We build liquid chromatographs and need a motorized injection valve with six ports and two positions, as a module to fit inside the instrument. It switches a filled sample loop into the solvent stream while the pump runs.

1. Volume: 3,000 a year.
2. Ports: six coned 10-32 UNF ports for 1/16 inch tube. Each position joins the ports in three neighbouring pairs; the other position joins the alternate pairs.
3. Pressure: tight at 345 bar, the pump's limit, with water, methanol and acetonitrile. Nothing that these liquids attack may touch them.
4. Volume inside the valve from one port to the next: under 1 µl.
5. Switching: within 0.3 s. The valve must stay where it is if power fails.
6. Control: the instrument commands a position and must be told which one has been reached, through headers of 2.54 mm pitch.
7. Supply: 24 V DC, at most 2 A.
8. Cleaning: the user takes out the whole liquid-carrying end by hand, without tools, and can refit it in only one orientation.
9. Service: the wearing part in the liquid path can be renewed without setting the valve up again.
10. Leaks: a leak must show outside and stay away from the drive and the electronics.
11. Space: 260 mm long, 90 wide and 95 high, with its own wiring but without tube fittings. Mass: at most 1 kg.
12. Mounting: the deck has two M4 threads 69.6 mm apart at the rear and, 145 mm ahead of them, a slot 60 mm wide that holds the module's front edge. The user's hand comes from the front.

We assemble and test in house. Our own shop and regular suppliers cover machining, grinding and lapping, sheet metal, castings, plastic and rubber moulding, sintered parts, printing in plastic and metal, surface treatment, circuit boards, cable sets and catalogue parts.

# The design

**What 345 bar asks of a sliding face**

A flat rotor with three short grooves, turned against a flat stator with six holes, gives both connections with one moving piece. The face must press harder than the liquid, 34.5 MPa, yet turn in 0.3 s.

The ports lie on a 2.54 mm circle, with passages of 0.4 mm. The stator's boss is 4.5 mm across; its R0.25 rim leaves a flat of 4.0 mm. Four disc springs press with 1,010 N, a mean of 1,010 / 12.6 = 80 MPa. A stiff flat boss presses hardest at its rim and with half the mean in the middle: 40 MPa there and about 52 MPa at the port circle, 1.5 times the liquid. With a flat of 4.5 mm the middle would fall to 32 MPa, below the liquid.

The rotor seal is PEEK and the stator 316 stainless steel; only these two touch the liquid. Acetal would be cheaper to mould, but yields at about 65 MPa, below the mean pressure.

**Who supplies the sealing force**

The simplest removable end would let the user's nut press the seal. At a friction of 0.2, the 39 mm thread and the nut's lip need about 8.3 N mm per newton, so 1,010 N would take 8.4 N m. That is no job for fingers, and the seal load would change with each user.

So the liquid end is a closed pod with its own preload. A loading nut pushes a thrust bearing, the springs, the shaft and the seal against the stator; three M4 screws return the force to the pod body. The springs are stacked in series and compressed by 4 × 0.26 = 1.04 mm, so 0.05 mm of wear costs only about 50 N. A rigid stack would lose its load. The nut is set against a force gauge and locked by a brass-tipped screw, so a seal change leaves the setting alone.

**Turning it with 24 V**

Friction is about 1,010 N × 1.5 mm × 0.3 = 0.45 N m; I take 0.5 and want twice that. A 42 mm stepper, 48 mm long, gives about 0.38 N m at 1 A, too little to drive the valve directly. A 57 mm motor that holds 1 N m weighs about 0.7 kg, which puts the module over 1 kg.

A planetary stage keeps the small motor: 18 teeth on the sun, 24 on each of three planets, 66 in the ring. The ratio is 1 + 66/18 = 4.67, so a stall gives 0.38 × 4.67 = 1.77 N m before losses. Each tooth contact carries 380 / (3 × 4.5) = 28 N, at most 24 MPa at an acetal planet's root.

A pin in the shaft meets the two flanks of a pocket in the pod body, which end the stroke at 60°. The seal's friction holds the position without power.

**In line, with room for fingers**

Motor, gears and pod lie on one axis, with the driver board behind the motor. Beside each other, the 42.3 mm motor and the 45 mm hand nut would fill 87.3 of the 90 mm width and leave nothing for a bracket or fingers. In line, the module is 234 mm long.

The axis stands 44 mm above the deck, which leaves 21.5 mm under the hand nut. The bracket is folded from 1.2 mm galvanised steel. Two towers with tabs grip the housing's ears at both ends, a bent front lip enters the deck's slot, and two slotted ears take the M4 screws.

**One way in, by hand**

The pod's spigot slides into the housing and seats on a cone at 30° to the axis. The drive meets it blind: a round nose centres the coupling, a wide tooth enters next, then six narrow ones. Last, a clocking pin on the pod drops into a groove in the housing. The hand nut's lip catches the pod's flange; five turns free it.

At 1.5 N m the nut clamps with about 180 N. The cone holds 0.2 × 180 × 17 / sin 30° = 1.2 N m and the lip about 0.65, together about 1.85 against the stall's 1.77: not a proven hold, as the friction is guessed and the plastic nut creeps. The clocking pin, with 0.1 mm of play, stands behind them.

**Where a leak goes**

The ring between pod body and stator has two channels that face downwards, so a leak at the seat drips out. A PTFE lip seal with an O-ring between its lips keeps it from the springs. Its heel faces the stator, which keeps the O-ring out of the solvent. What still passes leaves through a slot under the housing. Both outlets lie ahead of the bracket.

**Telling the instrument**

A code disc on the output spline has two notches, 1 mm wide. One light gate opens at each end of the stroke. The notches allow for the coupling's play of 1.4° each way. The driver board carries a controller, a stepper driver and a 5 V regulator on a heat sink.

**Making 3,000 a year**

Moulds pay for the shapes that would take long to cut. Housing, motor plate, spline, hand nut and coupling are glass-filled PA6, the planets acetal and the sensor cover PC-ABS. The housing's mould forms the ring gear without draft, so that the planets bear evenly along their width. Slides and thread jaws form its side openings and thread.

The rotor seal is moulded with its grooves, then lapped. Carrier, shaft, pod body, stator ring and loading nut are turned, and milled where needed, because they carry fits. The sun is hobbed on its broached bore. The bracket is cut by laser and bent on a brake.

The stator takes the most work. Its ports lean 30° so that their mouths stand 8.5 mm apart. Passages are drilled from the seat, the cones milled in one set-up and the pilots' floors cut flat, since a drill point would leave dead volume under each tube.

Bought parts are the motor, flanged bush, thrust bearing, disc springs, light gates, regulator, heat sink, O-ring, pins, inserts, standoffs, screws, nut and lock washers.

**Order of assembly**

1. Clinch the standoffs into the bracket; fit the driver board.
2. Set inserts and bush in the housing. Put in the carrier with its planets from behind, and screw on the spline from the front.
3. Press the sun on the motor, add the plate, and screw the motor to the housing.
4. Screw this actuator to the bracket, lay in the sensor board, plug in the cables and snap on the cover.
5. Build the pod: shaft, ring with its seals, rotor seal, stator; then springs, bearing and loading nut from behind. Set the load, lock it, pin on the coupling.
6. Push in the pod, tighten the hand nut, home and leak-test.

**Check against the brief**

1. 3,000 a year: processes chosen for it; not costed.
2. Ports and pairs: met; there are six 10-32 ports, and a 60° turn moves three 60° grooves to the alternate pairs.
3. 345 bar: to be tested. The middle of the seat has only 1.16 times the liquid's pressure; if it leaks, the flat must shrink. Wetted materials: met, 316 and PEEK.
4. Port to port: met, between tubes pushed home on their floors. Two passages of 0.32 µl and a groove of 0.16 make 0.80 µl.
5. Switching in 0.3 s: to be tested. With the coupling's play it takes 163 motor steps, about 540 a second. Holding without power: met by about 0.45 N m of friction, since the liquid exerts no torque, to be confirmed on a worn seal.
6. Command and position report: provided for, with 2.54 mm headers on the driver board; to be tested with its firmware. The gates see the spline, not the seal, so a broken coupling could go unnoticed. This stays open: the firmware must step on gently against the stop and report a fault if the gate shuts again.
7. 24 V, 2 A: estimated at 1.25 A at most; to be tested.
8. Removal by hand, one orientation: met; 1.5 N m on the 45 mm nut is 33 N a side, and the clocking pin has one groove. Only the nut retains the pod, so the user must hold it while the nut is off.
9. Seal change: met, with three screws and no new setting; 0.05 mm in the new seal's thickness shifts the load by 5%.
10. Leaks: outlets provided; to be tested.
11. Size: met, 234 × 79 mm and about 84 high over the cable loops, within 260 × 90 × 95. Mass: estimated at 0.9 kg, to be weighed.
12. Mounting: met, with slots 69.6 mm apart and, 145 mm ahead, a 58.4 mm lip for the 60 mm slot; the slots allow 2 mm of adjustment each way lengthwise.

Two more weak spots remain. The cone and lip may slip at a stall: their torque must be measured with an aged nut, and the motor's current limit lowered if it falls short. The steel stop pin touches the aluminium pocket along a line: at a stall, 180 N on 2.7 mm press with about 900 MPa, which dents 6061-T6. The controller must lower the current once the gate opens, the flanks need hardened inserts, and their wear needs a life test.

design.py (build123d, millimetres) builds the pieces and their assembly, and ends with product, the parts list, where each made piece names the folder of its shop programs. Its other words: bodies: what moves as one, the first standing still; joins: how the copies of a body hold; joints: a tree, each at 0 in the pose drawn; after: joints that move first; holds_by: the pair that keeps a setting, or hand, or load; flexible: thin and springy; stops: copies that meet at the end of a range; couples: gears, screws, belts and cables; followers: pushed along until they touch; cables: drawn only; order: each copy with the way it comes from, and how far; show: about six seconds of the product at work; stands: false if it is held, hung or bolted down; mounted: what a wall, door or bench holds; comes_out: pulls right out; along: threaded on before the wire is fixed; planet: wheels on a carrier; pushed: stays until it is moved on; part_of: the larger machine; yearly: how many are made in a year; spec: the ratings, loads, sizes and flows of such a product; harnesses: wires and cables with their ends, holds and runs, cut to length. Part 1 of 2:

FILE: design.py
"""Motorized two-position, six-port injection valve with a removable pod, on its bracket.

Round pieces are built along z from their rear face, with y up. A station is a distance
along the valve's axis from the housing's rear face.
"""
from math import acos, cos, degrees, pi, radians, sin, tan

from build123d import *


DRAFT = 0.6
SLOPE = tan(radians(DRAFT))
PRESS, SLIP = 0.02, 0.03  # an m6 pin's hole is reamed so much under or over
M3, M3_CLEAR, M4, M4_CLEAR = 3, 3.4, 4, 4.3

# Bracket
SHEET, BEND_R = 1.2, 1
BEND = SHEET + BEND_R
BRACKET_L, BRACKET_W = 149.3, 68.6
FLAT_Y = BRACKET_W / 2 - BEND
EAR_L, EAR_SPAN, CORNER = 18.8, 79.4, 2
SLOT_L, SLOT_W, SLOT_X, SLOT_SPAN = 8, 5, 6.2, 69.6  # for the host's M4 screws
RELIEF_W, RELIEF_Y = 2, 31.5
FLANGE_H, TOWER_H, TAB_Z, TAB_Y = 11.3, 48.3, 28, 21.5
LIP_W, LIP_LEG, LIP_ANGLE = 58.4, 2.5, 60
LIP_DROP = BEND_R * (1 - cos(radians(LIP_ANGLE))) + LIP_LEG * sin(radians(LIP_ANGLE))
HOUSING_X, AXIS_H = 115.3, 44
AXIS_Z = LIP_DROP + AXIS_H

# Driver board on its standoffs; places on it count from its middle
STANDOFF_L, STANDOFF_D, STANDOFF_AF = 6, 5.4, 6.4
STANDOFF_HEAD, STANDOFF_NECK = 0.5, 4.2
PCB_T, BOARD_L, BOARD_W, BOARD_X, BOARD_HOLE = 1.6, 66, 57.2, 34.5, 3.2
BOARD_HOLES = [(x, y) for x in (-28.5, 28.5) for y in (-24.5, 24.5)]
BOARD_Z = LIP_DROP + STANDOFF_L
SINK_L, SINK_W, SINK_H, SINK_T, SINK_HOLE_X = 19, 13.5, 11, 1, 4.3
REGULATOR_AT, REGULATOR_TAB, REGULATOR_LEGS = (-18.2, 20.7), 1.3, 16.66  # TO-220, from its screw
WASHER_T = 1

# Motor (NEMA 17 flange) and motor plate
MOTOR_W, MOTOR_L, MOTOR_CORNER, MOTOR_PITCH = 42.3, 48, 4.5, 31
MOTOR_CAPS, MOTOR_SINK, LEADS_Z, LAMINATION = (7.5, 9.5), 3, -43, 0.5
PILOT_D, PILOT_H, MOTOR_SHAFT_D, MOTOR_FLAT, MOTOR_SHAFT_L = 22, 2, 5, 2, 10
PLATE_T, PLATE_PLAY = 1, 0.06
RECESS_D, RECESS_H = 35.2, 1.5  # takes the plate's register
MOTOR_HOLES = [(x * MOTOR_PITCH / 2, y * MOTOR_PITCH / 2) for x in (-1, 1) for y in (-1, 1)]

# Planetary stage, greased
MODULE, PRESSURE_ANGLE, BACKLASH, GEAR_W = 0.5, 20, 0.06, 7.8
SUN_TEETH, PLANET_TEETH, SUN_W, PLANET_W = 18, 24, 7.5, 7.5
SUN_BORE, PLANET_BORE = MOTOR_SHAFT_D - 0.03, 4.2
RING_TEETH = SUN_TEETH + 2 * PLANET_TEETH
RATIO = 1 + RING_TEETH / SUN_TEETH
ORBIT_R, PLANET_ANGLES = MODULE * (SUN_TEETH + PLANET_TEETH) / 2, (0, 120, 240)
PLANET_PIN = (4, 12)
CARRIER_AT, CARRIER_D, CARRIER_T, CARRIER_L = 9.7, 29, 4, 26.3
JOURNAL_BORE, JOURNAL_D, CARRIER_FLAT, CARRIER_FLAT_L, CARRIER_TAP = 8, 7.96, 3, 10, 7
BUSH_D, BUSH_L, BUSH_FLANGE_D, BUSH_FLANGE_T = 12, 12, 16, 2

# Housing
FLANGE_T, BOSS_L, BOSS_D, EAR_Y, EAR_D, EAR_WEB = 2.5, 31.7, 8, 25, 8, 3.2
BLEND_X, BLEND_Y, BLEND_R = 17.8, 10.5, 5
EARS = [(EAR_Y, 0), (-EAR_Y, 0)]
EAR_LEAD = 0.6  # spreads the bracket's tabs as the housing goes in
INSERT_D, INSERT_L = 4, 5
RIM, NOSE_D, POD_BORE = 77, 37, 33.3  # under the hand nut
CONE_L, CONE_ANGLE, RIM_GAP = 2.2, 30, 0.4  # the pod seats on a cone, which centres it and holds it against the motor's stall
NOSE_END = RIM - RIM_GAP
THREAD_D, THREAD_PITCH, THREAD_FROM, THREAD_TO = 39, 1.5, 63.5, 72.5
GEAR_ROOM_D, BULKHEAD, BULKHEAD_T, BUSH_BOSS_D = 32, 15.8, 3, 17
BULKHEAD_R = BULKHEAD_T / 2  # where it meets the tube and the bush's boss
BUSH_END = BULKHEAD - BUSH_FLANGE_T + BUSH_L
BUSH_WAIST = (BULKHEAD + BUSH_END) / 2  # two drafted pins meet here and leave the grip; the carrier shuts the flange in
DRAIN_AT, DRAIN_L, DRAIN_W = 55.5, 5, 2.6
GROOVE_W, GROOVE_L = 3.1, 6  # takes the clocking pin
BAY_FROM, BAY_TO, BAY_W, BAY_FLOOR = 17.5, 38.1, 14.3, 17.5
PLUG_ROOM_L, PLUG_ROOM_W, PLUG_FLOOR, WINDOW_L, WINDOW_W = 12, 9, 18.8, 7.4, 11.8
LEDGE_Y, LEDGE_Z, LEDGE_T, LEDGE_LEAD = 10.8, 18.4, 1.6, 0.7  # the cover's barbs catch under these
CABLE_D, CABLE_H, CABLE_GRIP = 3.4, 22.3, 2.9  # the cover's grip

# Spline with its code disc, sensor board and light gates
HUB_AT, HUB_D, HUB_L, HUB_WEB, HUB_BORE, HUB_GRIP = 26, 12.6, 12, 2.5, 6, 0.09
SPLINE_D, SPLINE_ROOT_D, SPLINE_TOOTH, SPLINE_L, SPLINE_PLAY = 12.2, 9, 1.8, 7, 0.15
KEY_L, NOSE_L = 8, 11  # the round nose enters the coupling first, then the wide tooth, then the rest
LOST_MOTION = degrees(SPLINE_PLAY / (SPLINE_D / 2))  # each way
DISC_AT, DISC_D, DISC_T, NOTCH_W, NOTCH_R = 31.7, 30, 1.2, 1, 12
SENSOR_L, SENSOR_W = 19.2, 14
SENSOR_AT = BAY_FROM + 0.1 + SENSOR_L / 2
GATE_L, GATE_W, GATE_H, GATE_GAP, GATE_BEAM, GATE_Y = 6.4, 4.2, 5.4, 3, 4.4, 3.2
GATE_LEADS = [(-2.5, 1.25), (-2.5, -1.25), (2.5, -1.25), (2.5, 1.25)]  # anode and cathode under one tower, collector and emitter under the other
GATES, GATE_HOLE = [(DISC_AT - SENSOR_AT, y) for y in (-GATE_Y, GATE_Y)], 0.8

# Cover; heights count from the axis
COVER_FROM, COVER_TO, COVER_W, COVER_TOP, COVER_WALL = 2.6, 50.2, 21.5, 21.7, 1.2
SKIRT_REAR, SKIRT_FRONT = 17.3, 16.2
BARB_FROM, BARB_L, BARB_Y, BARB_TIP, BARB_PLAY = 19, 5, 11.7, 17.85, 0.15  # midway, where the sides give
PAD_FROM, PAD_TO, PAD_W, PAD_TOP, GRIP_H = COVER_FROM + 0.1, 37.7, 16, 25.2, 0.6
BUMP_D, BUMP_PITCH, BUMP_FROM, GRIP_RIB_PITCH, GRIP_RIB_FROM = 2.2, 4, 6, 2.5, 38.3

# Hand nut
NUT_L, NUT_D, NUT_BARREL, NUT_FRONT_D, NUT_LIP_D, NUT_LIP_T = 21, 43.2, 15.5, 38.4, 35.6, 3.5
RIBS, RIB_D, RIB_TIP_D = 18, 2.8, 45
NUT_MOUTH, NUT_THREAD_END, NUT_BORE = 3.5, 12.5, 37.3  # a pitch of thread is to spare at each end

# Pod body and stator ring
POD_D, BODY_L = 35, 31
SPIGOT_D, SPIGOT_L, COLLAR_T, BODY_BORE = 32.8, 15, 2, 17
BODY_AT = RIM - SPIGOT_L
NUT_AT = RIM + COLLAR_T + NUT_LIP_T - NUT_L
CLOCK_PIN, CLOCK_Z, CLOCK_TIP_R = (3, 6), 11, 18.3
LOAD_D, LOAD_PITCH, LOAD_DEPTH, LOAD_RELIEF = 20, 1, 11.5, 2.5
LOCK_Z, LOCK_L, LOCK_TIP_D, LOCK_TIP_L = 5, 6, 1.4, 0.7  # an M3 set screw locks the loading nut
STROKE, STOP_PIN, STOP_TIP_R, POCKET_R, POCKET_H = 60, (3, 8), 11.5, 14, 5.5
RING_AT, RING_D, RING_L, RING_NECK_D, RING_NECK_L = BODY_AT + BODY_L, 35.2, 12.5, 34, 2
RING_BORE, RING_BORE_L, RING_MOUTH = 19, 7.2, 16
WEEP_W, WEEP_H, WEEP_ANGLES = 14, 1, (220, 320)
SCREW_R, SCREW_ANGLES, SCREW_L, SCREW_TAP, SCREW_SINK_D, SCREW_SINK = 13, (30, 150, 270), 25, 8.5, 7.3, 1
DOWEL, DOWEL_R, DOWEL_ANGLES, DOWEL_PROUD, DOWEL_HOLE = (2.5, 8), 14, (0, 170), 3, 4  # two in each face of the ring, which fits one way
PIN_ROOM = 0.5  # under a pin in its blind hole

# Stator
STATOR_AT, STATOR_D, STATOR_T = RING_AT + RING_L, 35.2, 6.5
CROWN_D, CROWN_TOP_D, STATOR_H, PORT_LEAN = 23, 11.5, 13.5, 30
SEAT_D, SEAT_H, SEAT_EDGE = 4.5, 0.5, 0.25
HOLE_CIRCLE, PASSAGE_D = 2.54, 0.4
PORT_D, PORT_PITCH, PORT_THREAD, PORT_DEPTH = 4.83, 0.794, 5, 6.2  # 10-32 UNF coned port for 1/16 inch tube
PORT_LEAD, PORT_CORE_D, PORT_CONE, PILOT_BORE, PILOT_L = 0.5, 4, 40, 1.65, 2.4
PORT_ANGLES = range(0, 360, STROKE)
PORT_RUN = (CROWN_TOP_D - HOLE_CIRCLE) / 2 * sin(radians(PORT_LEAN)) + (STATOR_H + SEAT_H) * cos(radians(PORT_LEAN))
PORT_CONE_L = (PORT_CORE_D - PILOT_BORE) / 2 / tan(radians(PORT_CONE / 2))

# What turns in the pod
SEAL_D, SEAL_T, CHANNEL_H, SEAL_HOLE = 14, 4, 0.25, 2.65
SEAL_AT = STATOR_AT - SEAT_H - SEAL_T
DRIVE_PIN, DRIVE_R, DRIVE_ANGLES = (2.5, 6), 4.5, (90, 190, 310)  # three unlike gaps: the seal fits one way, channels out
SHAFT_AT, HEAD_D, HEAD_L, SHOULDER_D, SHOULDER_L, STOP_Z = 50, 13.96, 8.5, 16, 8.5, 39.8
SHAFT_L = SEAL_AT - SHAFT_AT
SHAFT_FLAT, SHAFT_FLAT_L = 3.3, 9  # times the coupling's wide tooth to the rotor
GUIDE_D, GUIDE_BORE, GUIDE_L = 19.08, 14.15, 4  # drawn free: pressed in, the bore closes to 14.06
LIP_SEAL_L, LIP_PRESS, LIP_GROOVE, ENERGISER = 3, 0.18, (1.3, 2), (15, 1.5)
LIP_SEAL_AT = RING_AT + RING_BORE_L - LIP_SEAL_L
SPRING_D, SPRING_BORE, SPRING_T, SPRINGS = 16, 8.2, 0.9, 4
SPRING_FREE, SPRING_FITTED = 1.25, 0.99  # 1010 N, set with the loading nut against a force gauge; the stack bears on its inner rims
SPRINGS_AT = SEAL_AT - HEAD_L - SHOULDER_L - SPRINGS * SPRING_FITTED
THRUST_D, THRUST_H, THRUST_WASHER, BALL_D = 16, 5, 1.5, 2.4
LOADER_L, LOADER_AF, LOADER_HEX_L, LOADER_THREAD_L, LOADER_NOSE_D = 15.5, 16, 3, 9, 16
LOADER_AT = SPRINGS_AT - THRUST_H - LOADER_L
COUPLING_AT, COUPLING_D, COUPLING_L = 39, 16.3, 19.5
SOCKET_L, SOCKET_LEAD = SHAFT_AT - COUPLING_AT, 0.7
CROSS_PIN, CROSS_AT = (2.5, 16), 54.5

UP = (Align.CENTER, Align.CENTER, Align.MIN)


def polar(r, angle):
    return r * cos(radians(angle)), r * sin(radians(angle))


def ring_of(r, angles, z=0):
    return [(*polar(r, a), z) for a in angles]


def turned(*points):
    """A solid of revolution about z from its (radius, z) outline."""
    with BuildPart() as part:
        with BuildSketch(Plane.XZ):
            Polygon(*points, align=None)
        revolve(axis=Axis.Z)
    return part.part


def sleeve(outer, bore, length):
    return turned((bore / 2, 0), (outer / 2, 0), (outer / 2, length), (bore / 2, length))


def radial(angle, r, z):
    """The plane at radius r whose normal points away from the axis."""
    return Plane((*polar(r, angle), z), x_dir=(0, 0, 1), z_dir=(*polar(1, angle), 0))


def tube_r(z):
    return THREAD_D / 2 + (THREAD_FROM - z) * SLOPE


def bore_r(z):
    return POD_BORE / 2 - (RIM - z) * SLOPE


def cone_r(z):
    return SPIGOT_D / 2 + (z - RIM + CONE_L) * tan(radians(CONE_ANGLE))


def gear_outline(teeth, addendum=1, dedendum=1.25, backlash=BACKLASH):
    """Involute teeth, the first on +x."""
    pitch_r, alpha = MODULE * teeth / 2, radians(PRESSURE_ANGLE)
    base_r, tip_r, root_r = pitch_r * cos(alpha), pitch_r + addendum * MODULE, pitch_r - dedendum * MODULE

    def flank(r, middle, side):
        roll = acos(min(base_r / r, 1))
        half = (pi * MODULE / 2 - backlash) / (2 * pitch_r) + tan(alpha) - alpha - tan(roll) + roll
        return polar(r, middle + side * degrees(half))

    with BuildSketch() as outline:
        with BuildLine():
            for k in range(teeth):
                middle = 360 * k / teeth
                for side in (-1, 1):
                    ThreePointArc(*[flank(r, middle, side) for r in (root_r, pitch_r, tip_r)])
                Line(flank(tip_r, middle, -1), flank(tip_r, middle, 1))
                Line(flank(root_r, middle, 1), flank(root_r, middle + 360 / teeth, -1))
        make_face()
    return outline.sketch


def d_outline(d, flat):
    """A round with a flat on +y."""
    with BuildSketch() as outline:
        Circle(d / 2)
        with Locations((0, flat + d / 2)):
            Rectangle(d, d, mode=Mode.SUBTRACT)
    return outline.sketch


def flats_outline(d, flat):
    """A round with two flats."""
    with BuildSketch() as outline:
        Circle(d / 2)
        Rectangle(2 * d, 2 * flat, mode=Mode.INTERSECT)
    return outline.sketch


def spline_outline(play=0, teeth=8):
    """Eight teeth; two are joined into a wide one, so that the pod seats one way."""
    with BuildSketch() as outline:
        Circle(SPLINE_ROOT_D / 2 + play)
        with PolarLocations(SPLINE_D / 2, teeth, 90, 45 * teeth):
            Rectangle(SPLINE_D, SPLINE_TOOTH + 2 * play)
        Polygon((0, 0), polar(SPLINE_D, 90), polar(SPLINE_D, 135), align=None)
        Circle(SPLINE_D / 2 + 2 * play, mode=Mode.INTERSECT)
    return outline.sketch


def motor_outline(corner=MOTOR_CORNER):
    with BuildSketch() as outline:
        Rectangle(MOTOR_W, MOTOR_W)
        chamfer(outline.vertices(), corner)
    return outline.sketch


def fold_section(leg, angle=90):
    """The sheet leaves the origin along x, turns up by the angle and runs on for the leg's length."""
    centre, way = Vector(0, BEND), Vector(*polar(leg, angle))
    outer, inner = (centre + Vector(*polar(r, angle - 90)) for r in (BEND, BEND_R))
    with BuildSketch() as section:
        with BuildLine():
            RadiusArc((0, 0), outer, -BEND)
            Polyline(outer, outer + way, inner + way, inner)
            RadiusArc(inner, (0, SHEET), BEND_R)
            Line((0, SHEET), (0, 0))
        make_face()
    return section.sketch


TOWER_FROM, TOWER_TO = HOUSING_X + BEND_R, HOUSING_X + BOSS_L - BEND_R
FLANGE_FROM = EAR_L + RELIEF_W
EAR_OUTLINE = [(FLANGE_FROM, RELIEF_Y), (EAR_L, RELIEF_Y), (EAR_L, EAR_SPAN / 2 - CORNER), (EAR_L - CORNER, EAR_SPAN / 2),
               (CORNER, EAR_SPAN / 2), (0, EAR_SPAN / 2 - CORNER)]
STANDOFFS = [(BOARD_X + x, y) for x, y in BOARD_HOLES]


def make_bracket(clinched=True):
    with BuildPart() as bracket:
        with BuildSketch():
            Polygon((0, 0), (BRACKET_L, 0), (BRACKET_L, LIP_W / 2), (TOWER_TO, LIP_W / 2), (TOWER_TO, FLAT_Y),
                    (FLANGE_FROM, FLAT_Y), *EAR_OUTLINE, align=None)
            with Locations((SLOT_X, SLOT_SPAN / 2)):
                SlotOverall(SLOT_L, SLOT_W, mode=Mode.SUBTRACT)
        extrude(amount=SHEET)
        with BuildSketch(Plane.YZ.offset(FLANGE_FROM).shift_origin((FLANGE_FROM, FLAT_Y, 0))):  # side flange and tower
            add(fold_section(TOWER_H - BEND))
        extrude(amount=TOWER_TO - FLANGE_FROM)
        with BuildSketch(Plane.XZ):
            Polygon((FLANGE_FROM, FLANGE_H - CORNER), (FLANGE_FROM + CORNER, FLANGE_H), (TOWER_FROM, FLANGE_H),
                    (TOWER_FROM, TOWER_H), (FLANGE_FROM, TOWER_H), align=None)
        extrude(amount=BRACKET_W, both=True, mode=Mode.SUBTRACT)
        for x, way, z in ((TOWER_FROM, -1, TAB_Z), (TOWER_TO, 1, TOWER_H)):  # tabs at both ends of the housing's ear
            with BuildSketch(Plane((x, BRACKET_W / 2, z), x_dir=(way, 0, 0), z_dir=(0, 0, -way))):
                add(fold_section(FLAT_Y - TAB_Y))
            extrude(amount=TOWER_H - TAB_Z)
        with BuildSketch(Plane.YZ):
            with Locations((EAR_Y, AXIS_H)):
                Circle(M3_CLEAR / 2)
        extrude(amount=BRACKET_L, mode=Mode.SUBTRACT)
        with BuildSketch(Plane((BRACKET_L, 0, SHEET), x_dir=(1, 0, 0), z_dir=(0, 1, 0))):  # front lip
            add(fold_section(LIP_LEG, LIP_ANGLE))
        extrude(amount=LIP_W / 2)
        mirror(about=Plane.XZ)
        with Locations(*STANDOFFS):
            Hole((STANDOFF_NECK if clinched else STANDOFF_D) / 2)
            if clinched:  # each standoff's head sinks in and drives the sheet into its neck
                add(make_standoff(), mode=Mode.SUBTRACT)
    return bracket.part


def make_driver_board():
    with BuildPart() as board:
        with BuildSketch():
            RectangleRounded(BOARD_L, BOARD_W, 1)
            with Locations(*BOARD_HOLES):
                Circle(BOARD_HOLE / 2, mode=Mode.SUBTRACT)
            with Locations(REGULATOR_AT):
                Circle(3.5 / 2, mode=Mode.SUBTRACT)
                with Locations((REGULATOR_LEGS, 0)), GridLocations(0, 2.54, 1, 3):
                    Circle(1.1 / 2, mode=Mode.SUBTRACT)
        extrude(amount=PCB_T)
    return board.part


def make_sensor_board():
    with BuildPart() as board:
        with BuildSketch():
            RectangleRounded(SENSOR_L, SENSOR_W, 1)
            with Locations(*GATES), Locations(*GATE_LEADS):
                Circle(GATE_HOLE / 2, mode=Mode.SUBTRACT)
        extrude(amount=PCB_T)
    return board.part


def sensor_bay():
    """The room in the housing's top for the sensor board, its plug and its light gates."""
    with BuildPart() as bay:
        for floor, middle, length, width in ((BAY_FLOOR, (BAY_FROM + BAY_TO) / 2, BAY_TO - BAY_FROM, BAY_W),
                                             (PLUG_FLOOR, BAY_FROM, 2 * PLUG_ROOM_L, PLUG_ROOM_W),
                                             (BAY_FLOOR - 3, DISC_AT, WINDOW_L, WINDOW_W)):
            with BuildSketch(radial(90, floor, middle)):
                RectangleRounded(length, width, 0.8)
            extrude(amount=MOTOR_W - floor, taper=-2 * DRAFT)
    return bay.part


def drain_slot():
    with BuildPart() as slot:
        with BuildSketch(radial(270, bore_r(DRAIN_AT) - 0.1, DRAIN_AT)):
            SlotOverall(DRAIN_L, DRAIN_W)
        extrude(amount=MOTOR_W / 2, taper=-DRAFT)
    return slot.part


def make_housing():
    with BuildPart() as housing:
        add(turned((0, 0), (tube_r(0), 0), (THREAD_D / 2, THREAD_FROM), (THREAD_D / 2, THREAD_TO),
                   (NOSE_D / 2 + 0.05, THREAD_TO + 0.6), (NOSE_D / 2, NOSE_END), (0, NOSE_END)))
        with BuildSketch():
            add(motor_outline())
            SlotCenterToCenter(2 * EAR_Y, EAR_D)
        extrude(amount=FLANGE_T, taper=DRAFT)
        for angle in (45, 135):  # corner bosses
            with BuildSketch():
                SlotCenterToCenter(MOTOR_PITCH * 2 ** 0.5, BOSS_D, rotation=angle)
            extrude(amount=BOSS_L, taper=DRAFT)
        with BuildSketch():  # their flanks blend into the tube, hollow to keep the wall thin
            Rectangle(MOTOR_PITCH + BOSS_D - 0.4, MOTOR_PITCH)
            with GridLocations(2 * (BLEND_X + BLEND_R), 2 * BLEND_Y, 2, 2):
                Circle(BLEND_R, mode=Mode.SUBTRACT)
        extrude(amount=BOSS_L, taper=DRAFT)
        with BuildSketch():  # ears, tied to the tube by webs
            Rectangle(2 * EAR_Y, EAR_WEB)
        extrude(amount=BOSS_L, taper=DRAFT)
        ear_r, ledge_top = EAR_D / 2 - (BOSS_L - EAR_LEAD) * SLOPE, LEDGE_Z + LEDGE_T
        with Locations(*EARS):
            add(turned((0, 0), (EAR_D / 2, 0), (ear_r, BOSS_L - EAR_LEAD), (ear_r - EAR_LEAD, BOSS_L), (0, BOSS_L)))
        with BuildSketch():
            Polygon((LEDGE_Y, LEDGE_Z), (MOTOR_PITCH / 2, LEDGE_Z), (MOTOR_PITCH / 2, ledge_top), (LEDGE_Y + LEDGE_LEAD, ledge_top), align=None)
            mirror(about=Plane.YZ)
        extrude(amount=BOSS_L, taper=DRAFT)
        front, mouth = BULKHEAD + BULKHEAD_T, RIM - CONE_L + 0.4
        with BuildSketch(Plane.XZ) as rooms:  # gear room, bush seat and pod bore
            Polygon((0, 0), (RECESS_D / 2 + 0.05, 0), (RECESS_D / 2, RECESS_H), (GEAR_ROOM_D / 2, RECESS_H),
                    (GEAR_ROOM_D / 2 - 0.2, BULKHEAD), (BUSH_D / 2, BULKHEAD), (BUSH_D / 2 - 0.05, BUSH_WAIST), (BUSH_D / 2, BUSH_END),
                    (BUSH_BOSS_D / 2, BUSH_END), (BUSH_BOSS_D / 2 + 0.15, front), (bore_r(front), front), (cone_r(mouth), mouth),
                    (cone_r(RIM), RIM), (0, RIM), align=None)
            roots = rooms.vertices().filter_by_position(Axis.Y, BULKHEAD - 0.1, front + 0.1).filter_by_position(Axis.X, BUSH_BOSS_D / 2, POD_BORE / 2)
            fillet(roots, BULKHEAD_R)
        revolve(axis=Axis.Z, mode=Mode.SUBTRACT)
        with BuildSketch(Plane.XY.offset(RECESS_H).rotated((0, 0, 180 / RING_TEETH))):  # ring gear, with straight flanks
            add(gear_outline(RING_TEETH, addendum=1.35, dedendum=0.9, backlash=-BACKLASH))
        extrude(amount=GEAR_W, mode=Mode.SUBTRACT)
        seat = [(INSERT_D / 2, 0), (INSERT_D / 2, INSERT_L), (INSERT_D / 2 - 0.15, INSERT_L)]
        with Locations(*MOTOR_HOLES, *EARS):  # an insert's seat at each end, cored out between them
            add(turned((0, 0), *seat, (M3_CLEAR / 2, BOSS_L / 2), *[(r, BOSS_L - z) for r, z in seat[::-1]], (0, BOSS_L)), mode=Mode.SUBTRACT)
        with BuildSketch(radial(90, 0, RIM)):
            SlotOverall(2 * GROOVE_L, GROOVE_W)
        extrude(amount=THREAD_D / 2, mode=Mode.SUBTRACT)
        with Locations((0, CABLE_H + 0.2)):  # saddle for the sensor cable
            Cylinder(CABLE_D / 2 + 0.2, FLANGE_T, align=UP, mode=Mode.SUBTRACT)
        add(sensor_bay(), mode=Mode.SUBTRACT)
        add(drain_slot(), mode=Mode.SUBTRACT)
    return housing.part


def make_motor_plate():
    """Centres the motor in the ring gear and keeps the planets on their pins."""
    with BuildPart() as plate:
        with BuildSketch():
            add(motor_outline())
            with Locations(*MOTOR_HOLES):
                Circle(M3_CLEAR / 2, mode=Mode.SUBTRACT)
        extrude(amount=PLATE_T)
        Cylinder(RECESS_D / 2 - PLATE_PLAY, PLATE_T + RECESS_H - 0.2, align=UP)
        chamfer(plate.edges().group_by(Axis.Z)[-1], 0.3)
        Hole(PILOT_D / 2 + PLATE_PLAY)
    return plate.part


def make_sun():
    with BuildPart() as sun:
        with BuildSketch():
            add(gear_outline(SUN_TEETH))
            add(d_outline(SUN_BORE, MOTOR_FLAT), mode=Mode.SUBTRACT)
        extrude(amount=SUN_W)
    return sun.part


def make_planet():
    with BuildPart() as planet:
        with BuildSketch():
            add(gear_outline(PLANET_TEETH))
            Circle(PLANET_BORE / 2, mode=Mode.SUBTRACT)
        extrude(amount=PLANET_W)
    return planet.part


CARRIER_OUTLINE = [(0, 0), (CARRIER_D / 2 - 0.3, 0), (CARRIER_D / 2, 0.3), (CARRIER_D / 2, CARRIER_T - 0.3), (CARRIER_D / 2 - 0.3, CARRIER_T),
                   (JOURNAL_D / 2, CARRIER_T), (JOURNAL_D / 2, CARRIER_L - 0.4), (JOURNAL_D / 2 - 0.4, CARRIER_L), (0, CARRIER_L)]


def make_carrier():
    with BuildPart() as carrier:
        add(turned(*CARRIER_OUTLINE))
        with Locations((0, 0, CARRIER_L - CARRIER_FLAT_L)), GridLocations(0, 2 * CARRIER_FLAT + JOURNAL_D, 1, 2):
            Box(JOURNAL_D, JOURNAL_D, CARRIER_FLAT_L, align=UP, mode=Mode.SUBTRACT)
        with Locations(*ring_of(ORBIT_R, PLANET_ANGLES)):
            Hole((PLANET_PIN[0] - PRESS) / 2)
        with Locations((0, 0, CARRIER_L)):
            Hole(M3 / 2, CARRIER_TAP)
            Hole(1.25, CARRIER_TAP + 2)
    return carrier.part


HUB_SEAT = CARRIER_AT + CARRIER_L - HUB_AT
DISC_Z = DISC_AT - DISC_T / 2 - HUB_AT


def make_spline():
    """The output spline and its code disc: one notch stands in a light gate when the valve lies on either stop."""
    gate = 90 - degrees(acos(GATE_Y / (GATE_Y ** 2 + (BAY_FLOOR - GATE_BEAM) ** 2) ** 0.5))
    with BuildPart() as spline:
        add(turned((0, 0), (HUB_D / 2 - 0.1, 0), (HUB_D / 2, DISC_Z), (DISC_D / 2, DISC_Z), (DISC_D / 2, DISC_Z + DISC_T),
                   (HUB_D / 2, DISC_Z + DISC_T), (SPLINE_D / 2 + 0.1, HUB_L), (0, HUB_L)))
        for teeth, length in ((8, SPLINE_L), (2, KEY_L)):
            with BuildSketch(Plane.XY.offset(HUB_L)):
                add(spline_outline(teeth=teeth))
            extrude(amount=length, taper=DRAFT)
        top, root_r = HUB_L + NOSE_L, SPLINE_ROOT_D / 2 + 0.02
        nose_r = root_r - NOSE_L * SLOPE
        add(turned((0, HUB_L), (root_r, HUB_L), (nose_r, top - 0.7), (nose_r - 0.5, top), (0, top)))
        with BuildSketch(Plane.XY.offset(DISC_Z)):
            for angle in (90 + gate + LOST_MOTION, 90 - gate - STROKE - LOST_MOTION):
                with PolarLocations(DISC_D / 2, 1, angle):
                    SlotOverall(DISC_D - 2 * NOTCH_R, NOTCH_W)
        extrude(amount=DISC_T, mode=Mode.SUBTRACT)
        with BuildSketch():  # the screw draws the drafted seat tight on to the carrier's flats
            add(flats_outline(JOURNAL_BORE + 2 * HUB_SEAT * SLOPE, CARRIER_FLAT + HUB_SEAT * SLOPE - HUB_GRIP / 2))
        extrude(amount=HUB_SEAT, taper=DRAFT, mode=Mode.SUBTRACT)
        add(turned((0, 0), (M3_CLEAR / 2, 0), (M3_CLEAR / 2, HUB_SEAT + HUB_WEB), (HUB_BORE / 2, HUB_SEAT + HUB_WEB), (HUB_BORE / 2 + 0.1, top), (0, top)),
            mode=Mode.SUBTRACT)
    return spline.part


def pad_outline(inset=0):
    with BuildSketch() as outline:
        with Locations((PAD_TO - PAD_W / 2, 0)):
            Circle(PAD_W / 2 - inset)
            Rectangle(PAD_TO - PAD_W / 2 - PAD_FROM - inset, PAD_W - 2 * inset, align=(Align.MAX, Align.CENTER))
    return outline.sketch


def cover_room():
    """What the cover leaves free below it."""
    with BuildPart() as room:
        with BuildSketch(Plane(((COVER_FROM + COVER_TO) / 2, 0, SKIRT_FRONT - 1))):
            RectangleRounded(COVER_TO - COVER_FROM - 2 * COVER_WALL, COVER_W - 2 * COVER_WALL, 0.6)
        extrude(amount=COVER_TOP - COVER_WALL - SKIRT_FRONT + 1, taper=2 * DRAFT)
        with BuildSketch(Plane.XY.offset(COVER_TOP - COVER_WALL)):
            add(pad_outline(COVER_WALL))
        extrude(amount=PAD_TOP - COVER_TOP + 0.1, taper=2 * DRAFT)
    return room.part


def cover_underside():
    """The housing's tube and bosses with play, room for the sides to spring in, and the notch that grips the cable."""
    with BuildPart() as under:
        with BuildSketch(Plane.YZ.offset(-COVER_TO)):
            Circle(tube_r(-COVER_TO) + 0.1)
        extrude(amount=3 * COVER_TO, taper=DRAFT)
        with BuildSketch(Plane.YZ.offset(COVER_FROM + 2)):
            Circle(tube_r(BARB_FROM) + 0.5)
        extrude(amount=BOSS_L - COVER_FROM - 2)
        with BuildSketch(Plane.XZ):
            Polygon((-COVER_TO, 0), (2 * COVER_TO, 0), (2 * COVER_TO, SKIRT_FRONT), (BOSS_L + 0.8, SKIRT_FRONT),
                    (BOSS_L + 0.2, SKIRT_REAR), (-COVER_TO, SKIRT_REAR), align=None)
        extrude(amount=COVER_TO, both=True)
        with BuildSketch(Plane.YZ.offset(-COVER_TO)):
            with Locations((0, CABLE_H)):
                Circle(CABLE_GRIP / 2)
                Rectangle(CABLE_GRIP, CABLE_D, align=(Align.CENTER, Align.MAX))
        extrude(amount=COVER_TO + COVER_FROM + 2 * COVER_WALL)
    return under.part


def make_cover():
    """x is the station and z the height over the axis."""
    with BuildPart() as cover:
        with BuildSketch(Plane(((COVER_FROM + COVER_TO) / 2, 0, SKIRT_FRONT))):
            RectangleRounded(COVER_TO - COVER_FROM, COVER_W, 1.8)
        extrude(amount=COVER_TOP - SKIRT_FRONT, taper=2 * DRAFT)
        fillet(cover.edges().group_by(Axis.Z)[-1], 0.8)
        with BuildSketch(Plane.XY.offset(COVER_TOP - COVER_WALL)):
            add(pad_outline())
        extrude(amount=PAD_TOP - COVER_TOP + COVER_WALL, taper=2 * DRAFT)
        fillet(cover.edges().group_by(Axis.Z)[-1], 1)
        with BuildSketch(Plane.XY.offset(PAD_TOP)):  # grip bumps
            with Locations(*[(BUMP_FROM + k * BUMP_PITCH, row * BUMP_PITCH) for row in (-1, 0, 1) for k in range(8 - abs(row))]):
                Circle(BUMP_D / 2)
        extrude(amount=GRIP_H, taper=20)
        with BuildSketch(Plane.XZ):  # thumb ribs, steep toward the pod
            with Locations(*[(GRIP_RIB_FROM + k * GRIP_RIB_PITCH, COVER_TOP) for k in range(4)]):
                Polygon((0, 0), (2.2, 0), (2, GRIP_H), (1.4, GRIP_H), align=None)
        extrude(amount=PAD_W / 2, both=True)
        catch, root = LEDGE_Z + BARB_FROM * SLOPE - BARB_PLAY, COVER_W / 2 - 0.2
        with BuildSketch(Plane.YZ.offset(BARB_FROM)):  # barbs
            Polygon((root, SKIRT_REAR), (COVER_W / 2, SKIRT_REAR), (BARB_Y, BARB_TIP), (BARB_Y, catch), (root, catch), align=None)
            mirror(about=Plane.YZ)
        extrude(amount=BARB_L)
        add(cover_room(), mode=Mode.SUBTRACT)
        add(cover_underside(), mode=Mode.SUBTRACT)
        with BuildSketch(Plane.XY.offset(BAY_FLOOR + PCB_T + 0.2)):  # ribs that hold the sensor board down
            with Locations((SENSOR_AT - 3, 0)), GridLocations(0, SENSOR_W - 1, 1, 2):
                Rectangle(10, 1.2)
        extrude(amount=PAD_TOP - 1 - BAY_FLOOR - PCB_T, taper=-DRAFT)
        with BuildSketch(Plane((BAY_TO - 0.65, 0, COVER_TOP - 0.5))):  # tongue in the bay's front end
            Rectangle(1.1, 5)
        extrude(amount=BAY_FLOOR + 1.1 - COVER_TOP)
    return cover.part


def make_hand_nut():
    lip = NUT_L - NUT_LIP_T
    with BuildPart() as nut:
        add(turned((0, 0), (NUT_D / 2, 0), (NUT_D / 2 - 0.25, NUT_L), (0, NUT_L)))
        with BuildSketch():
            with PolarLocations((RIB_TIP_D - RIB_D) / 2, RIBS):
                Circle(RIB_D / 2)
        extrude(amount=NUT_L, taper=DRAFT)
        with BuildSketch(Plane.XZ):  # the rounded shoulder
            with BuildLine():
                RadiusArc((RIB_TIP_D / 2, NUT_BARREL - 1.5), (NUT_FRONT_D / 2, NUT_L), -14)
                Polyline((NUT_FRONT_D / 2, NUT_L), (NUT_D, NUT_L), (NUT_D, NUT_BARREL - 1.5), (RIB_TIP_D / 2, NUT_BARREL - 1.5))
            make_face()
        revolve(axis=Axis.Z, mode=Mode.SUBTRACT)
        add(turned((0, 0), (THREAD_D / 2 + 0.4, 0), (THREAD_D / 2 + 0.3, NUT_MOUTH - 0.3), (THREAD_D / 2, NUT_MOUTH), (THREAD_D / 2, NUT_THREAD_END),
                   (NUT_BORE / 2 + 0.05, NUT_THREAD_END + 0.5), (NUT_BORE / 2, lip), (NUT_LIP_D / 2, lip), (NUT_LIP_D / 2 + 0.1, NUT_L), (0, NUT_L)), mode=Mode.SUBTRACT)
    return nut.part


BODY_OUTLINE = [(SPIGOT_D / 2 - 0.8, 0), (SPIGOT_D / 2, 0.8), (SPIGOT_D / 2, SPIGOT_L - CONE_L), (cone_r(RIM), SPIGOT_L), (NOSE_D / 2, SPIGOT_L),
                (NOSE_D / 2, SPIGOT_L + COLLAR_T), (POD_D / 2, SPIGOT_L + COLLAR_T), (POD_D / 2, BODY_L - 0.8), (POD_D / 2 - 0.8, BODY_L)]
POCKET_CORNER = 2


def stop_pocket():
    """The stop pin's swing; its two flanks end the stroke."""
    apex = STOP_PIN[0] / 2 / sin(radians(STROKE / 2))
    with BuildSketch() as pocket:
        with Locations((0, -apex)):
            Polygon((0, 0), polar(POD_D, 90 - STROKE / 2), polar(POD_D, 90 + STROKE / 2), align=None)
        Circle(POCKET_R, mode=Mode.INTERSECT)
        fillet(pocket.vertices(), POCKET_CORNER)
    return pocket.sketch


def make_pod_body():
    with BuildPart() as body:
        add(turned(*BODY_OUTLINE, (BODY_BORE / 2, BODY_L), (BODY_BORE / 2, LOAD_DEPTH + LOAD_RELIEF), (LOAD_D / 2 + 0.2, LOAD_DEPTH + LOAD_RELIEF),
                   (LOAD_D / 2 + 0.2, LOAD_DEPTH), (LOAD_D / 2, LOAD_DEPTH), (LOAD_D / 2, 0)))
        with BuildSketch(Plane.XY.offset(BODY_L)):
            add(stop_pocket())
        extrude(amount=-POCKET_H, mode=Mode.SUBTRACT)
        with Locations(*ring_of(SCREW_R, SCREW_ANGLES, BODY_L)):
            Hole(M4 / 2, SCREW_TAP)
            Hole(1.65, SCREW_TAP + 2)
        with Locations(*ring_of(DOWEL_R, DOWEL_ANGLES, BODY_L)):
            Hole((DOWEL[0] + SLIP) / 2, DOWEL_HOLE)
        with Locations(radial(90, CLOCK_TIP_R, CLOCK_Z)):
            Hole((CLOCK_PIN[0] - PRESS) / 2, CLOCK_PIN[1] + PIN_ROOM)
        with Locations(radial(90, SPIGOT_D / 2, LOCK_Z)):
            Hole(M3 / 2, SPIGOT_D / 2 - BODY_BORE / 2)
    return body.part


RING_OUTLINE = [(RING_D / 2 - 0.3, 0), (RING_D / 2, 0.3), (RING_D / 2, RING_L - RING_NECK_L), (RING_NECK_D / 2, RING_L - RING_NECK_L), (RING_NECK_D / 2, RING_L)]
RING_INSIDE = [(RING_BORE / 2 + 0.4, 0), (RING_BORE / 2, 0.7), (RING_BORE / 2, RING_BORE_L), (RING_MOUTH / 2, RING_BORE_L), (RING_MOUTH / 2, RING_L)]


def make_stator_ring():
    with BuildPart() as ring:
        add(turned(*RING_OUTLINE, *RING_INSIDE[::-1]))
        with BuildSketch(Plane.XY.offset(RING_L)):  # a leak runs out here
            for angle in WEEP_ANGLES:
                with PolarLocations(RING_D / 2, 1, angle):
                    Rectangle(RING_D, WEEP_W)
        extrude(amount=-WEEP_H, mode=Mode.SUBTRACT)
        with Locations(*ring_of(SCREW_R, SCREW_ANGLES)):
            Hole(M4_CLEAR / 2)
        with Locations(*ring_of(DOWEL_R, DOWEL_ANGLES)):
            Hole((DOWEL[0] - PRESS) / 2)
    return ring.part


def port_plane(angle):
    """At a port's mouth; its normal is the way that the fitting comes out."""
    way = Vector(*polar(sin(radians(PORT_LEAN)), angle), cos(radians(PORT_LEAN)))
    return Plane(Vector(*polar(HOLE_CIRCLE / 2, angle), -SEAT_H) + way * PORT_RUN, z_dir=way)


STATOR_OUTLINE = [(SEAT_D / 2, -SEAT_H), (SEAT_D / 2, 0), (STATOR_D / 2 - 0.2, 0), (STATOR_D / 2, 0.2), (STATOR_D / 2, STATOR_T - 0.4),
                  (STATOR_D / 2 - 0.4, STATOR_T), (CROWN_D / 2, STATOR_T),
                  (CROWN_D / 2, STATOR_H - (CROWN_D - CROWN_TOP_D) / 2 * tan(radians(PORT_LEAN))), (CROWN_TOP_D / 2, STATOR_H)]


def make_stator():
    cone_end = PORT_DEPTH + PORT_CONE_L
    port = turned((0, 0.1), (PORT_D / 2 + PORT_LEAD + 0.1, 0.1), (PORT_D / 2, -PORT_LEAD), (PORT_D / 2, -PORT_THREAD), (PORT_CORE_D / 2, -PORT_THREAD),
                  (PORT_CORE_D / 2, -PORT_DEPTH), (PILOT_BORE / 2, -cone_end), (PILOT_BORE / 2, -cone_end - PILOT_L),
                  (PASSAGE_D / 2, -cone_end - PILOT_L), (PASSAGE_D / 2, -PORT_RUN - 0.5), (0, -PORT_RUN - 0.5))
    with BuildPart() as stator:
        add(turned((0, -SEAT_H), *STATOR_OUTLINE, (0, STATOR_H)))
        fillet(stator.edges().group_by(Axis.Z)[0], SEAT_EDGE)
        with Locations(*[port_plane(a) for a in PORT_ANGLES]):
            add(port, mode=Mode.SUBTRACT)
        with Locations(*ring_of(SCREW_R, SCREW_ANGLES, STATOR_H)):
            CounterBoreHole(M4_CLEAR / 2, SCREW_SINK_D / 2, STATOR_H - STATOR_T + SCREW_SINK)
        with Locations(*ring_of(DOWEL_R, DOWEL_ANGLES)):
            Cylinder((DOWEL[0] + SLIP) / 2, DOWEL_HOLE, align=UP, mode=Mode.SUBTRACT)
    return stator.part


def make_rotor_seal(stock=0):
    with BuildPart() as seal:
        Cone(SEAL_D / 2, SEAL_D / 2 - 0.02 * (SEAL_T + stock), SEAL_T + stock, align=UP)
        with BuildSketch(Plane.XY.offset(SEAL_T - CHANNEL_H)):  # each channel joins two neighbouring ports
            for angle in PORT_ANGLES[::2]:
                SlotArc(Edge.make_circle(HOLE_CIRCLE / 2, start_angle=angle, end_angle=angle + STROKE), PASSAGE_D)
        extrude(amount=CHANNEL_H + stock, mode=Mode.SUBTRACT)
        with Locations(*ring_of(DRIVE_R, DRIVE_ANGLES)):
            Hole(SEAL_HOLE / 2)
    return seal.part


SHAFT_NECK = SHAFT_L - HEAD_L - SHOULDER_L
SHAFT_OUTLINE = [(JOURNAL_D / 2 - 0.5, 0), (JOURNAL_D / 2, 0.5), (JOURNAL_D / 2, SHAFT_NECK), (SHOULDER_D / 2, SHAFT_NECK),
                 (SHOULDER_D / 2, SHAFT_L - HEAD_L), (HEAD_D / 2, SHAFT_L - HEAD_L), (HEAD_D / 2, SHAFT_L - 0.7), (HEAD_D / 2 - 0.3, SHAFT_L)]
STOP_ANGLE = 90 - STROKE / 2


def make_shaft():
    with BuildPart() as shaft:
        add(turned((0, 0), *SHAFT_OUTLINE, (0, SHAFT_L)))
        with Locations((0, SHAFT_FLAT + JOURNAL_D / 2)):
            Box(JOURNAL_D, JOURNAL_D, SHAFT_FLAT_L, align=UP, mode=Mode.SUBTRACT)
        with Locations(*ring_of(DRIVE_R, DRIVE_ANGLES, SHAFT_L)):
            Hole((DRIVE_PIN[0] - PRESS) / 2, DRIVE_PIN[1] / 2 + PIN_ROOM)
        with Locations(radial(STOP_ANGLE, STOP_TIP_R, STOP_Z)):
            Hole((STOP_PIN[0] - PRESS) / 2, STOP_PIN[1] + PIN_ROOM)
        with Locations(radial(90, 0, CROSS_AT - SHAFT_AT)):
            Hole(CROSS_PIN[0] / 2)
    return shaft.part


def make_bearing_ring():
    with BuildPart() as ring:
        add(sleeve(GUIDE_D, GUIDE_BORE, GUIDE_L))
        chamfer(ring.edges().group_by(Axis.Z)[-1], 0.3)
    return ring.part


LIP_GROOVE_R = (RING_BORE + HEAD_D) / 4
OUTER_LIP = [(RING_BORE / 2 + PRESS, LIP_SEAL_L), (RING_BORE / 2 + PRESS, LIP_GROOVE[1]), (RING_BORE / 2 + LIP_PRESS, 0)]
INNER_LIP = [(HEAD_D / 2 + 0.02, LIP_SEAL_L), (HEAD_D / 2 + 0.02, LIP_GROOVE[1]), (HEAD_D / 2 - LIP_PRESS, 0)]


def make_isolation_seal():
    """A U-cup whose lips an O-ring presses on the ring and the shaft's head; they are drawn a little into both.

    The weep channels keep its wet side free of pressure, so its heel faces the stator and the O-ring stays out of the solvent.
    """
    with BuildPart() as seal:
        add(turned(*OUTER_LIP, *INNER_LIP[::-1]))
        add(sleeve(2 * LIP_GROOVE_R + LIP_GROOVE[0], 2 * LIP_GROOVE_R - LIP_GROOVE[0], LIP_GROOVE[1]), mode=Mode.SUBTRACT)
    return seal.part


LOADER_SHOULDER = LOADER_HEX_L + LOADER_THREAD_L
LOADER_OUTLINE = [(LOADER_AF / 2, 0), (LOAD_D / 2 - 0.7, 0.7), (LOAD_D / 2 - 0.7, LOADER_HEX_L), (LOAD_D / 2, LOADER_HEX_L + 0.7),
                  (LOAD_D / 2, LOADER_SHOULDER - 0.7), (LOAD_D / 2 - 0.7, LOADER_SHOULDER), (LOADER_NOSE_D / 2, LOADER_SHOULDER), (LOADER_NOSE_D / 2, LOADER_L)]


def make_loading_nut():
    with BuildPart() as nut:
        add(turned((JOURNAL_BORE / 2, 0), *LOADER_OUTLINE, (JOURNAL_BORE / 2, LOADER_L)))
        with BuildSketch():
            Circle(LOAD_D / 2)
            RegularPolygon(LOADER_AF / 2, 6, major_radius=False, mode=Mode.SUBTRACT)
        extrude(amount=LOADER_HEX_L, mode=Mode.SUBTRACT)
    return nut.part


def make_coupling():
    with BuildPart() as coupling:
        Cone(COUPLING_D / 2, COUPLING_D / 2 - 0.2, COUPLING_L, align=UP)
        with BuildSketch():
            add(spline_outline(SPLINE_PLAY))
        extrude(amount=SOCKET_L, taper=DRAFT, mode=Mode.SUBTRACT)
        Cone(SPLINE_ROOT_D / 2 + SPLINE_PLAY + SOCKET_LEAD, SPLINE_ROOT_D / 2, SPLINE_PLAY + SOCKET_LEAD, align=UP, mode=Mode.SUBTRACT)
        with BuildSketch(Plane.XY.offset(SOCKET_L)):
            add(d_outline(JOURNAL_BORE, SHAFT_FLAT + 0.02))
        extrude(amount=COUPLING_L - SOCKET_L, taper=-DRAFT, mode=Mode.SUBTRACT)
        with Locations(radial(90, 0, CROSS_AT - COUPLING_AT)):
            Hole(CROSS_PIN[0] / 2)
    return coupling.part


# Bought parts

def make_motor_caps():
    """NEMA 17 flange with clear holes: the case screws reach through into the housing."""
    front, rear = MOTOR_CAPS
    with BuildPart() as caps:
        for z, length in ((-front, front), (-MOTOR_L, rear)):
            with BuildSketch(Plane.XY.offset(z)):
                add(motor_outline())
                fillet(vertices(), 2)
            extrude(amount=length)
        fillet(caps.edges().group_by(Axis.Z)[0], 1)
        Cylinder(PILOT_D / 2, PILOT_H, align=UP)
        with Locations((0, 0, PILOT_H)):
            Hole(MOTOR_SHAFT_D / 2 + 0.05)
        with Locations(Plane.XY.offset(-MOTOR_L).reverse()):
            Hole(4.5, 1.5)
            with Locations(*MOTOR_HOLES):
                CounterBoreHole(1.6, 3.1, MOTOR_SINK)
        with Locations((0, MOTOR_W / 2, LEADS_Z)):  # the leads' grommet
            Box(10, 1.2, 4)
    return caps.part


def make_motor_stack():
    with BuildPart() as stack:
        with BuildSketch(Plane.XY.offset(-MOTOR_CAPS[0])):
            add(motor_outline(MOTOR_CORNER + 1.5))
            fillet(vertices(), 2)
            Circle(MOTOR_SHAFT_D / 2 + 0.05, mode=Mode.SUBTRACT)
            with Locations(*MOTOR_HOLES):
                Circle(1.6, mode=Mode.SUBTRACT)
        extrude(amount=sum(MOTOR_CAPS) - MOTOR_L)
        with BuildSketch(*[Plane.XY.offset(-MOTOR_CAPS[0] - k * LAMINATION) for k in range(1, round((MOTOR_L - sum(MOTOR_CAPS)) / LAMINATION))]):
            Rectangle(2 * MOTOR_W, 2 * MOTOR_W)  # the seams between the laminations
            Rectangle(MOTOR_W - 0.2, MOTOR_W - 0.2, mode=Mode.SUBTRACT)
        extrude(amount=0.1, mode=Mode.SUBTRACT)
    return stack.part


def make_motor_shaft():
    with BuildPart() as shaft:
        with Locations((0, 0, 1 - MOTOR_L)):
            Cylinder(MOTOR_SHAFT_D / 2, MOTOR_L - 1 + PLATE_T + RECESS_H, align=UP)
        with BuildSketch():
            add(d_outline(MOTOR_SHAFT_D, MOTOR_FLAT))
        extrude(amount=MOTOR_SHAFT_L)
        chamfer(shaft.edges().group_by(Axis.Z)[-1], 0.3)
    return shaft.part

def make_standoff():
    with BuildPart() as standoff:
        with BuildSketch():
            RegularPolygon(STANDOFF_AF / 2, 6, major_radius=False)
        extrude(amount=STANDOFF_HEAD)
        add(turned((0, 0), (STANDOFF_NECK / 2, 0), (STANDOFF_NECK / 2, SHEET), (STANDOFF_D / 2, SHEET), (STANDOFF_D / 2, STANDOFF_L), (0, STANDOFF_L)))
        Hole(M3 / 2)
    return standoff.part


def make_heat_sink():
    """A slotted channel for a TO-220 case; the origin is at its screw hole."""
    with BuildPart() as sink:
        with Locations((SINK_L / 2 - SINK_HOLE_X, 0)):
            Box(SINK_L, SINK_W, SINK_H, align=UP)
            with Locations((0, 0, SINK_T)):
                Box(SINK_L, SINK_W - 2 * SINK_T, SINK_H, align=UP, mode=Mode.SUBTRACT)
            with Locations((0, 0, 2.5)), GridLocations(4.1, 0, 4, 1):
                Box(1.5, SINK_W, SINK_H, align=UP, mode=Mode.SUBTRACT)
        Hole(1.8)
    return sink.part


def make_regulator():
    """TO-220 on its back, legs bent down to the board."""
    with BuildPart() as regulator:
        with Locations((5, 0)):
            Box(15.6, 10, REGULATOR_TAB, align=UP)
        with Locations((8.3, 0)):
            Box(9, 10, 4.4, align=UP)
        with Locations((REGULATOR_LEGS, 0)), GridLocations(0, 2.54, 1, 3):
            with Locations((-2, 0, 2.4)):
                Box(4.5, 0.8, 0.5, align=UP)
            with Locations((0, 0, -3.5)):
                Box(0.5, 0.8, 2.4 + 3.5, align=UP)
        Hole(1.8)
    return regulator.part


def make_light_gate():
    with BuildPart() as gate:
        with Locations((0, 0, -GATE_H)):
            Box(GATE_L, GATE_W, GATE_H, align=UP)
            Box(GATE_GAP, GATE_W, GATE_H - 1.5, align=UP, mode=Mode.SUBTRACT)
        with Locations(*GATE_LEADS):
            Box(0.2, 0.5, PCB_T + 0.8, align=UP)
    return gate.part


def make_bush():
    with BuildPart() as bush:
        add(sleeve(BUSH_D, JOURNAL_BORE, BUSH_FLANGE_T - BUSH_L))
        add(sleeve(BUSH_FLANGE_D, JOURNAL_BORE, BUSH_FLANGE_T))
        rims = bush.edges().filter_by(GeomType.CIRCLE).group_by(Axis.Z)
        chamfer(rims[0] + rims[-1], 0.4)
    return bush.part


def make_disc_spring():
    # DIN 2093 A 16, drawn as loaded: it stands SPRING_FREE high when free
    cone = SPRING_FITTED - SPRING_T
    return turned((SPRING_D / 2, 0), (SPRING_D / 2, SPRING_T), (SPRING_BORE / 2, SPRING_FITTED), (SPRING_BORE / 2, cone))


BALL_R = (THRUST_D + JOURNAL_BORE) / 4


def make_thrust_bearing():
    """The housing washer with the cage and its balls."""
    with BuildPart() as bearing:
        add(sleeve(THRUST_D, JOURNAL_BORE + 0.2, THRUST_WASHER))
        with Locations((0, 0, THRUST_H / 2 - 0.4)):
            add(sleeve(THRUST_D - 0.5, JOURNAL_BORE + 0.5, 0.8))
        with Locations((0, 0, THRUST_H / 2)), PolarLocations(BALL_R, 9):
            Sphere(BALL_D / 2)
    return bearing.part


def make_thrust_washer():
    with BuildPart() as washer:
        with Locations((0, 0, THRUST_H - THRUST_WASHER)):
            add(sleeve(THRUST_D, JOURNAL_BORE, THRUST_WASHER))
        with Locations((0, 0, THRUST_H / 2)):
            Torus(BALL_R, BALL_D / 2 + 0.01, mode=Mode.SUBTRACT)
    return washer.part


def make_pin(d, length):
    with BuildPart() as pin:
        Cylinder(d / 2, length, align=UP)
        chamfer(pin.edges().filter_by(GeomType.CIRCLE), d / 10)
    return pin.part


def make_spring_pin():
    d, length = CROSS_PIN
    with BuildPart() as pin:
        Cylinder(d / 2, length)
        chamfer(pin.edges().filter_by(GeomType.CIRCLE), 0.25)
        Hole(d / 2 - 0.5)
        Box(0.3, d, length, align=(Align.CENTER, Align.MIN, Align.CENTER), mode=Mode.SUBTRACT)
    return pin.part


def make_pan_screw(length):
    with BuildPart() as screw:
        Cylinder(2.8, 2.4, align=UP)
        fillet(screw.edges().sort_by(Axis.Z)[-1], 1.3)
        with Locations((0, 0, -length)):
            Cylinder(M3 / 2, length, align=UP)
        with BuildSketch(Plane.XY.offset(2.4)):
            Rectangle(3, 0.7)
            Rectangle(0.7, 3)
        extrude(amount=-1.4, mode=Mode.SUBTRACT)
    return screw.part


def make_socket_screw():
    with BuildPart() as screw:
        Cylinder(3.5, M4, align=UP)
        chamfer(screw.edges().sort_by(Axis.Z)[-1], 0.4)
        with Locations((0, 0, -SCREW_L)):
            Cylinder(M4 / 2, SCREW_L, align=UP)
        with BuildSketch(Plane.XY.offset(M4)):
            RegularPolygon(1.5, 6, major_radius=False)
        extrude(amount=-2.2, mode=Mode.SUBTRACT)
    return screw.part


def make_lock_screw():
    """The origin is at the brass tip."""
    with BuildPart() as screw:
        add(turned((0, 0), (LOCK_TIP_D / 2, 0), (LOCK_TIP_D / 2, LOCK_TIP_L), (M3 / 2, LOCK_TIP_L), (M3 / 2, LOCK_L), (0, LOCK_L)))
        with BuildSketch(Plane.XY.offset(LOCK_L)):
            RegularPolygon(0.75, 6, major_radius=False)
        extrude(amount=-1.8, mode=Mode.SUBTRACT)
    return screw.part


def make_energiser():
    bore, cord = ENERGISER
    return Torus((bore + cord) / 2, cord / 2)


def make_nut():
    with BuildPart() as nut:
        with BuildSketch():
            RegularPolygon(2.75, 6, major_radius=False)
            Circle(M3 / 2, mode=Mode.SUBTRACT)
        extrude(amount=2.4)
    return nut.part


def make_lock_washer():
    with BuildPart() as washer:
        add(sleeve(5.6, 3.1, WASHER_T))
        with Locations(Location((2.8, 0, WASHER_T / 2), (30, 0, 0))):
            Box(2.8, 0.2, 4, mode=Mode.SUBTRACT)
    return washer.part


def make_insert():
    return sleeve(INSERT_D, M3, -INSERT_L)


def station(s, x=0, y=0):
    """The place of a round piece whose rear face is at station s."""
    return Location(Plane((HOUSING_X + s, x, AXIS_Z + y), x_dir=(0, 1, 0), z_dir=(1, 0, 0)))


def point(s, x=0, y=0):
    return [HOUSING_X + s, x, AXIS_Z + y]


if __name__ == "__main__":
    back = Rot(180, 0, 0)
    board = Pos(BOARD_X, 0, BOARD_Z)
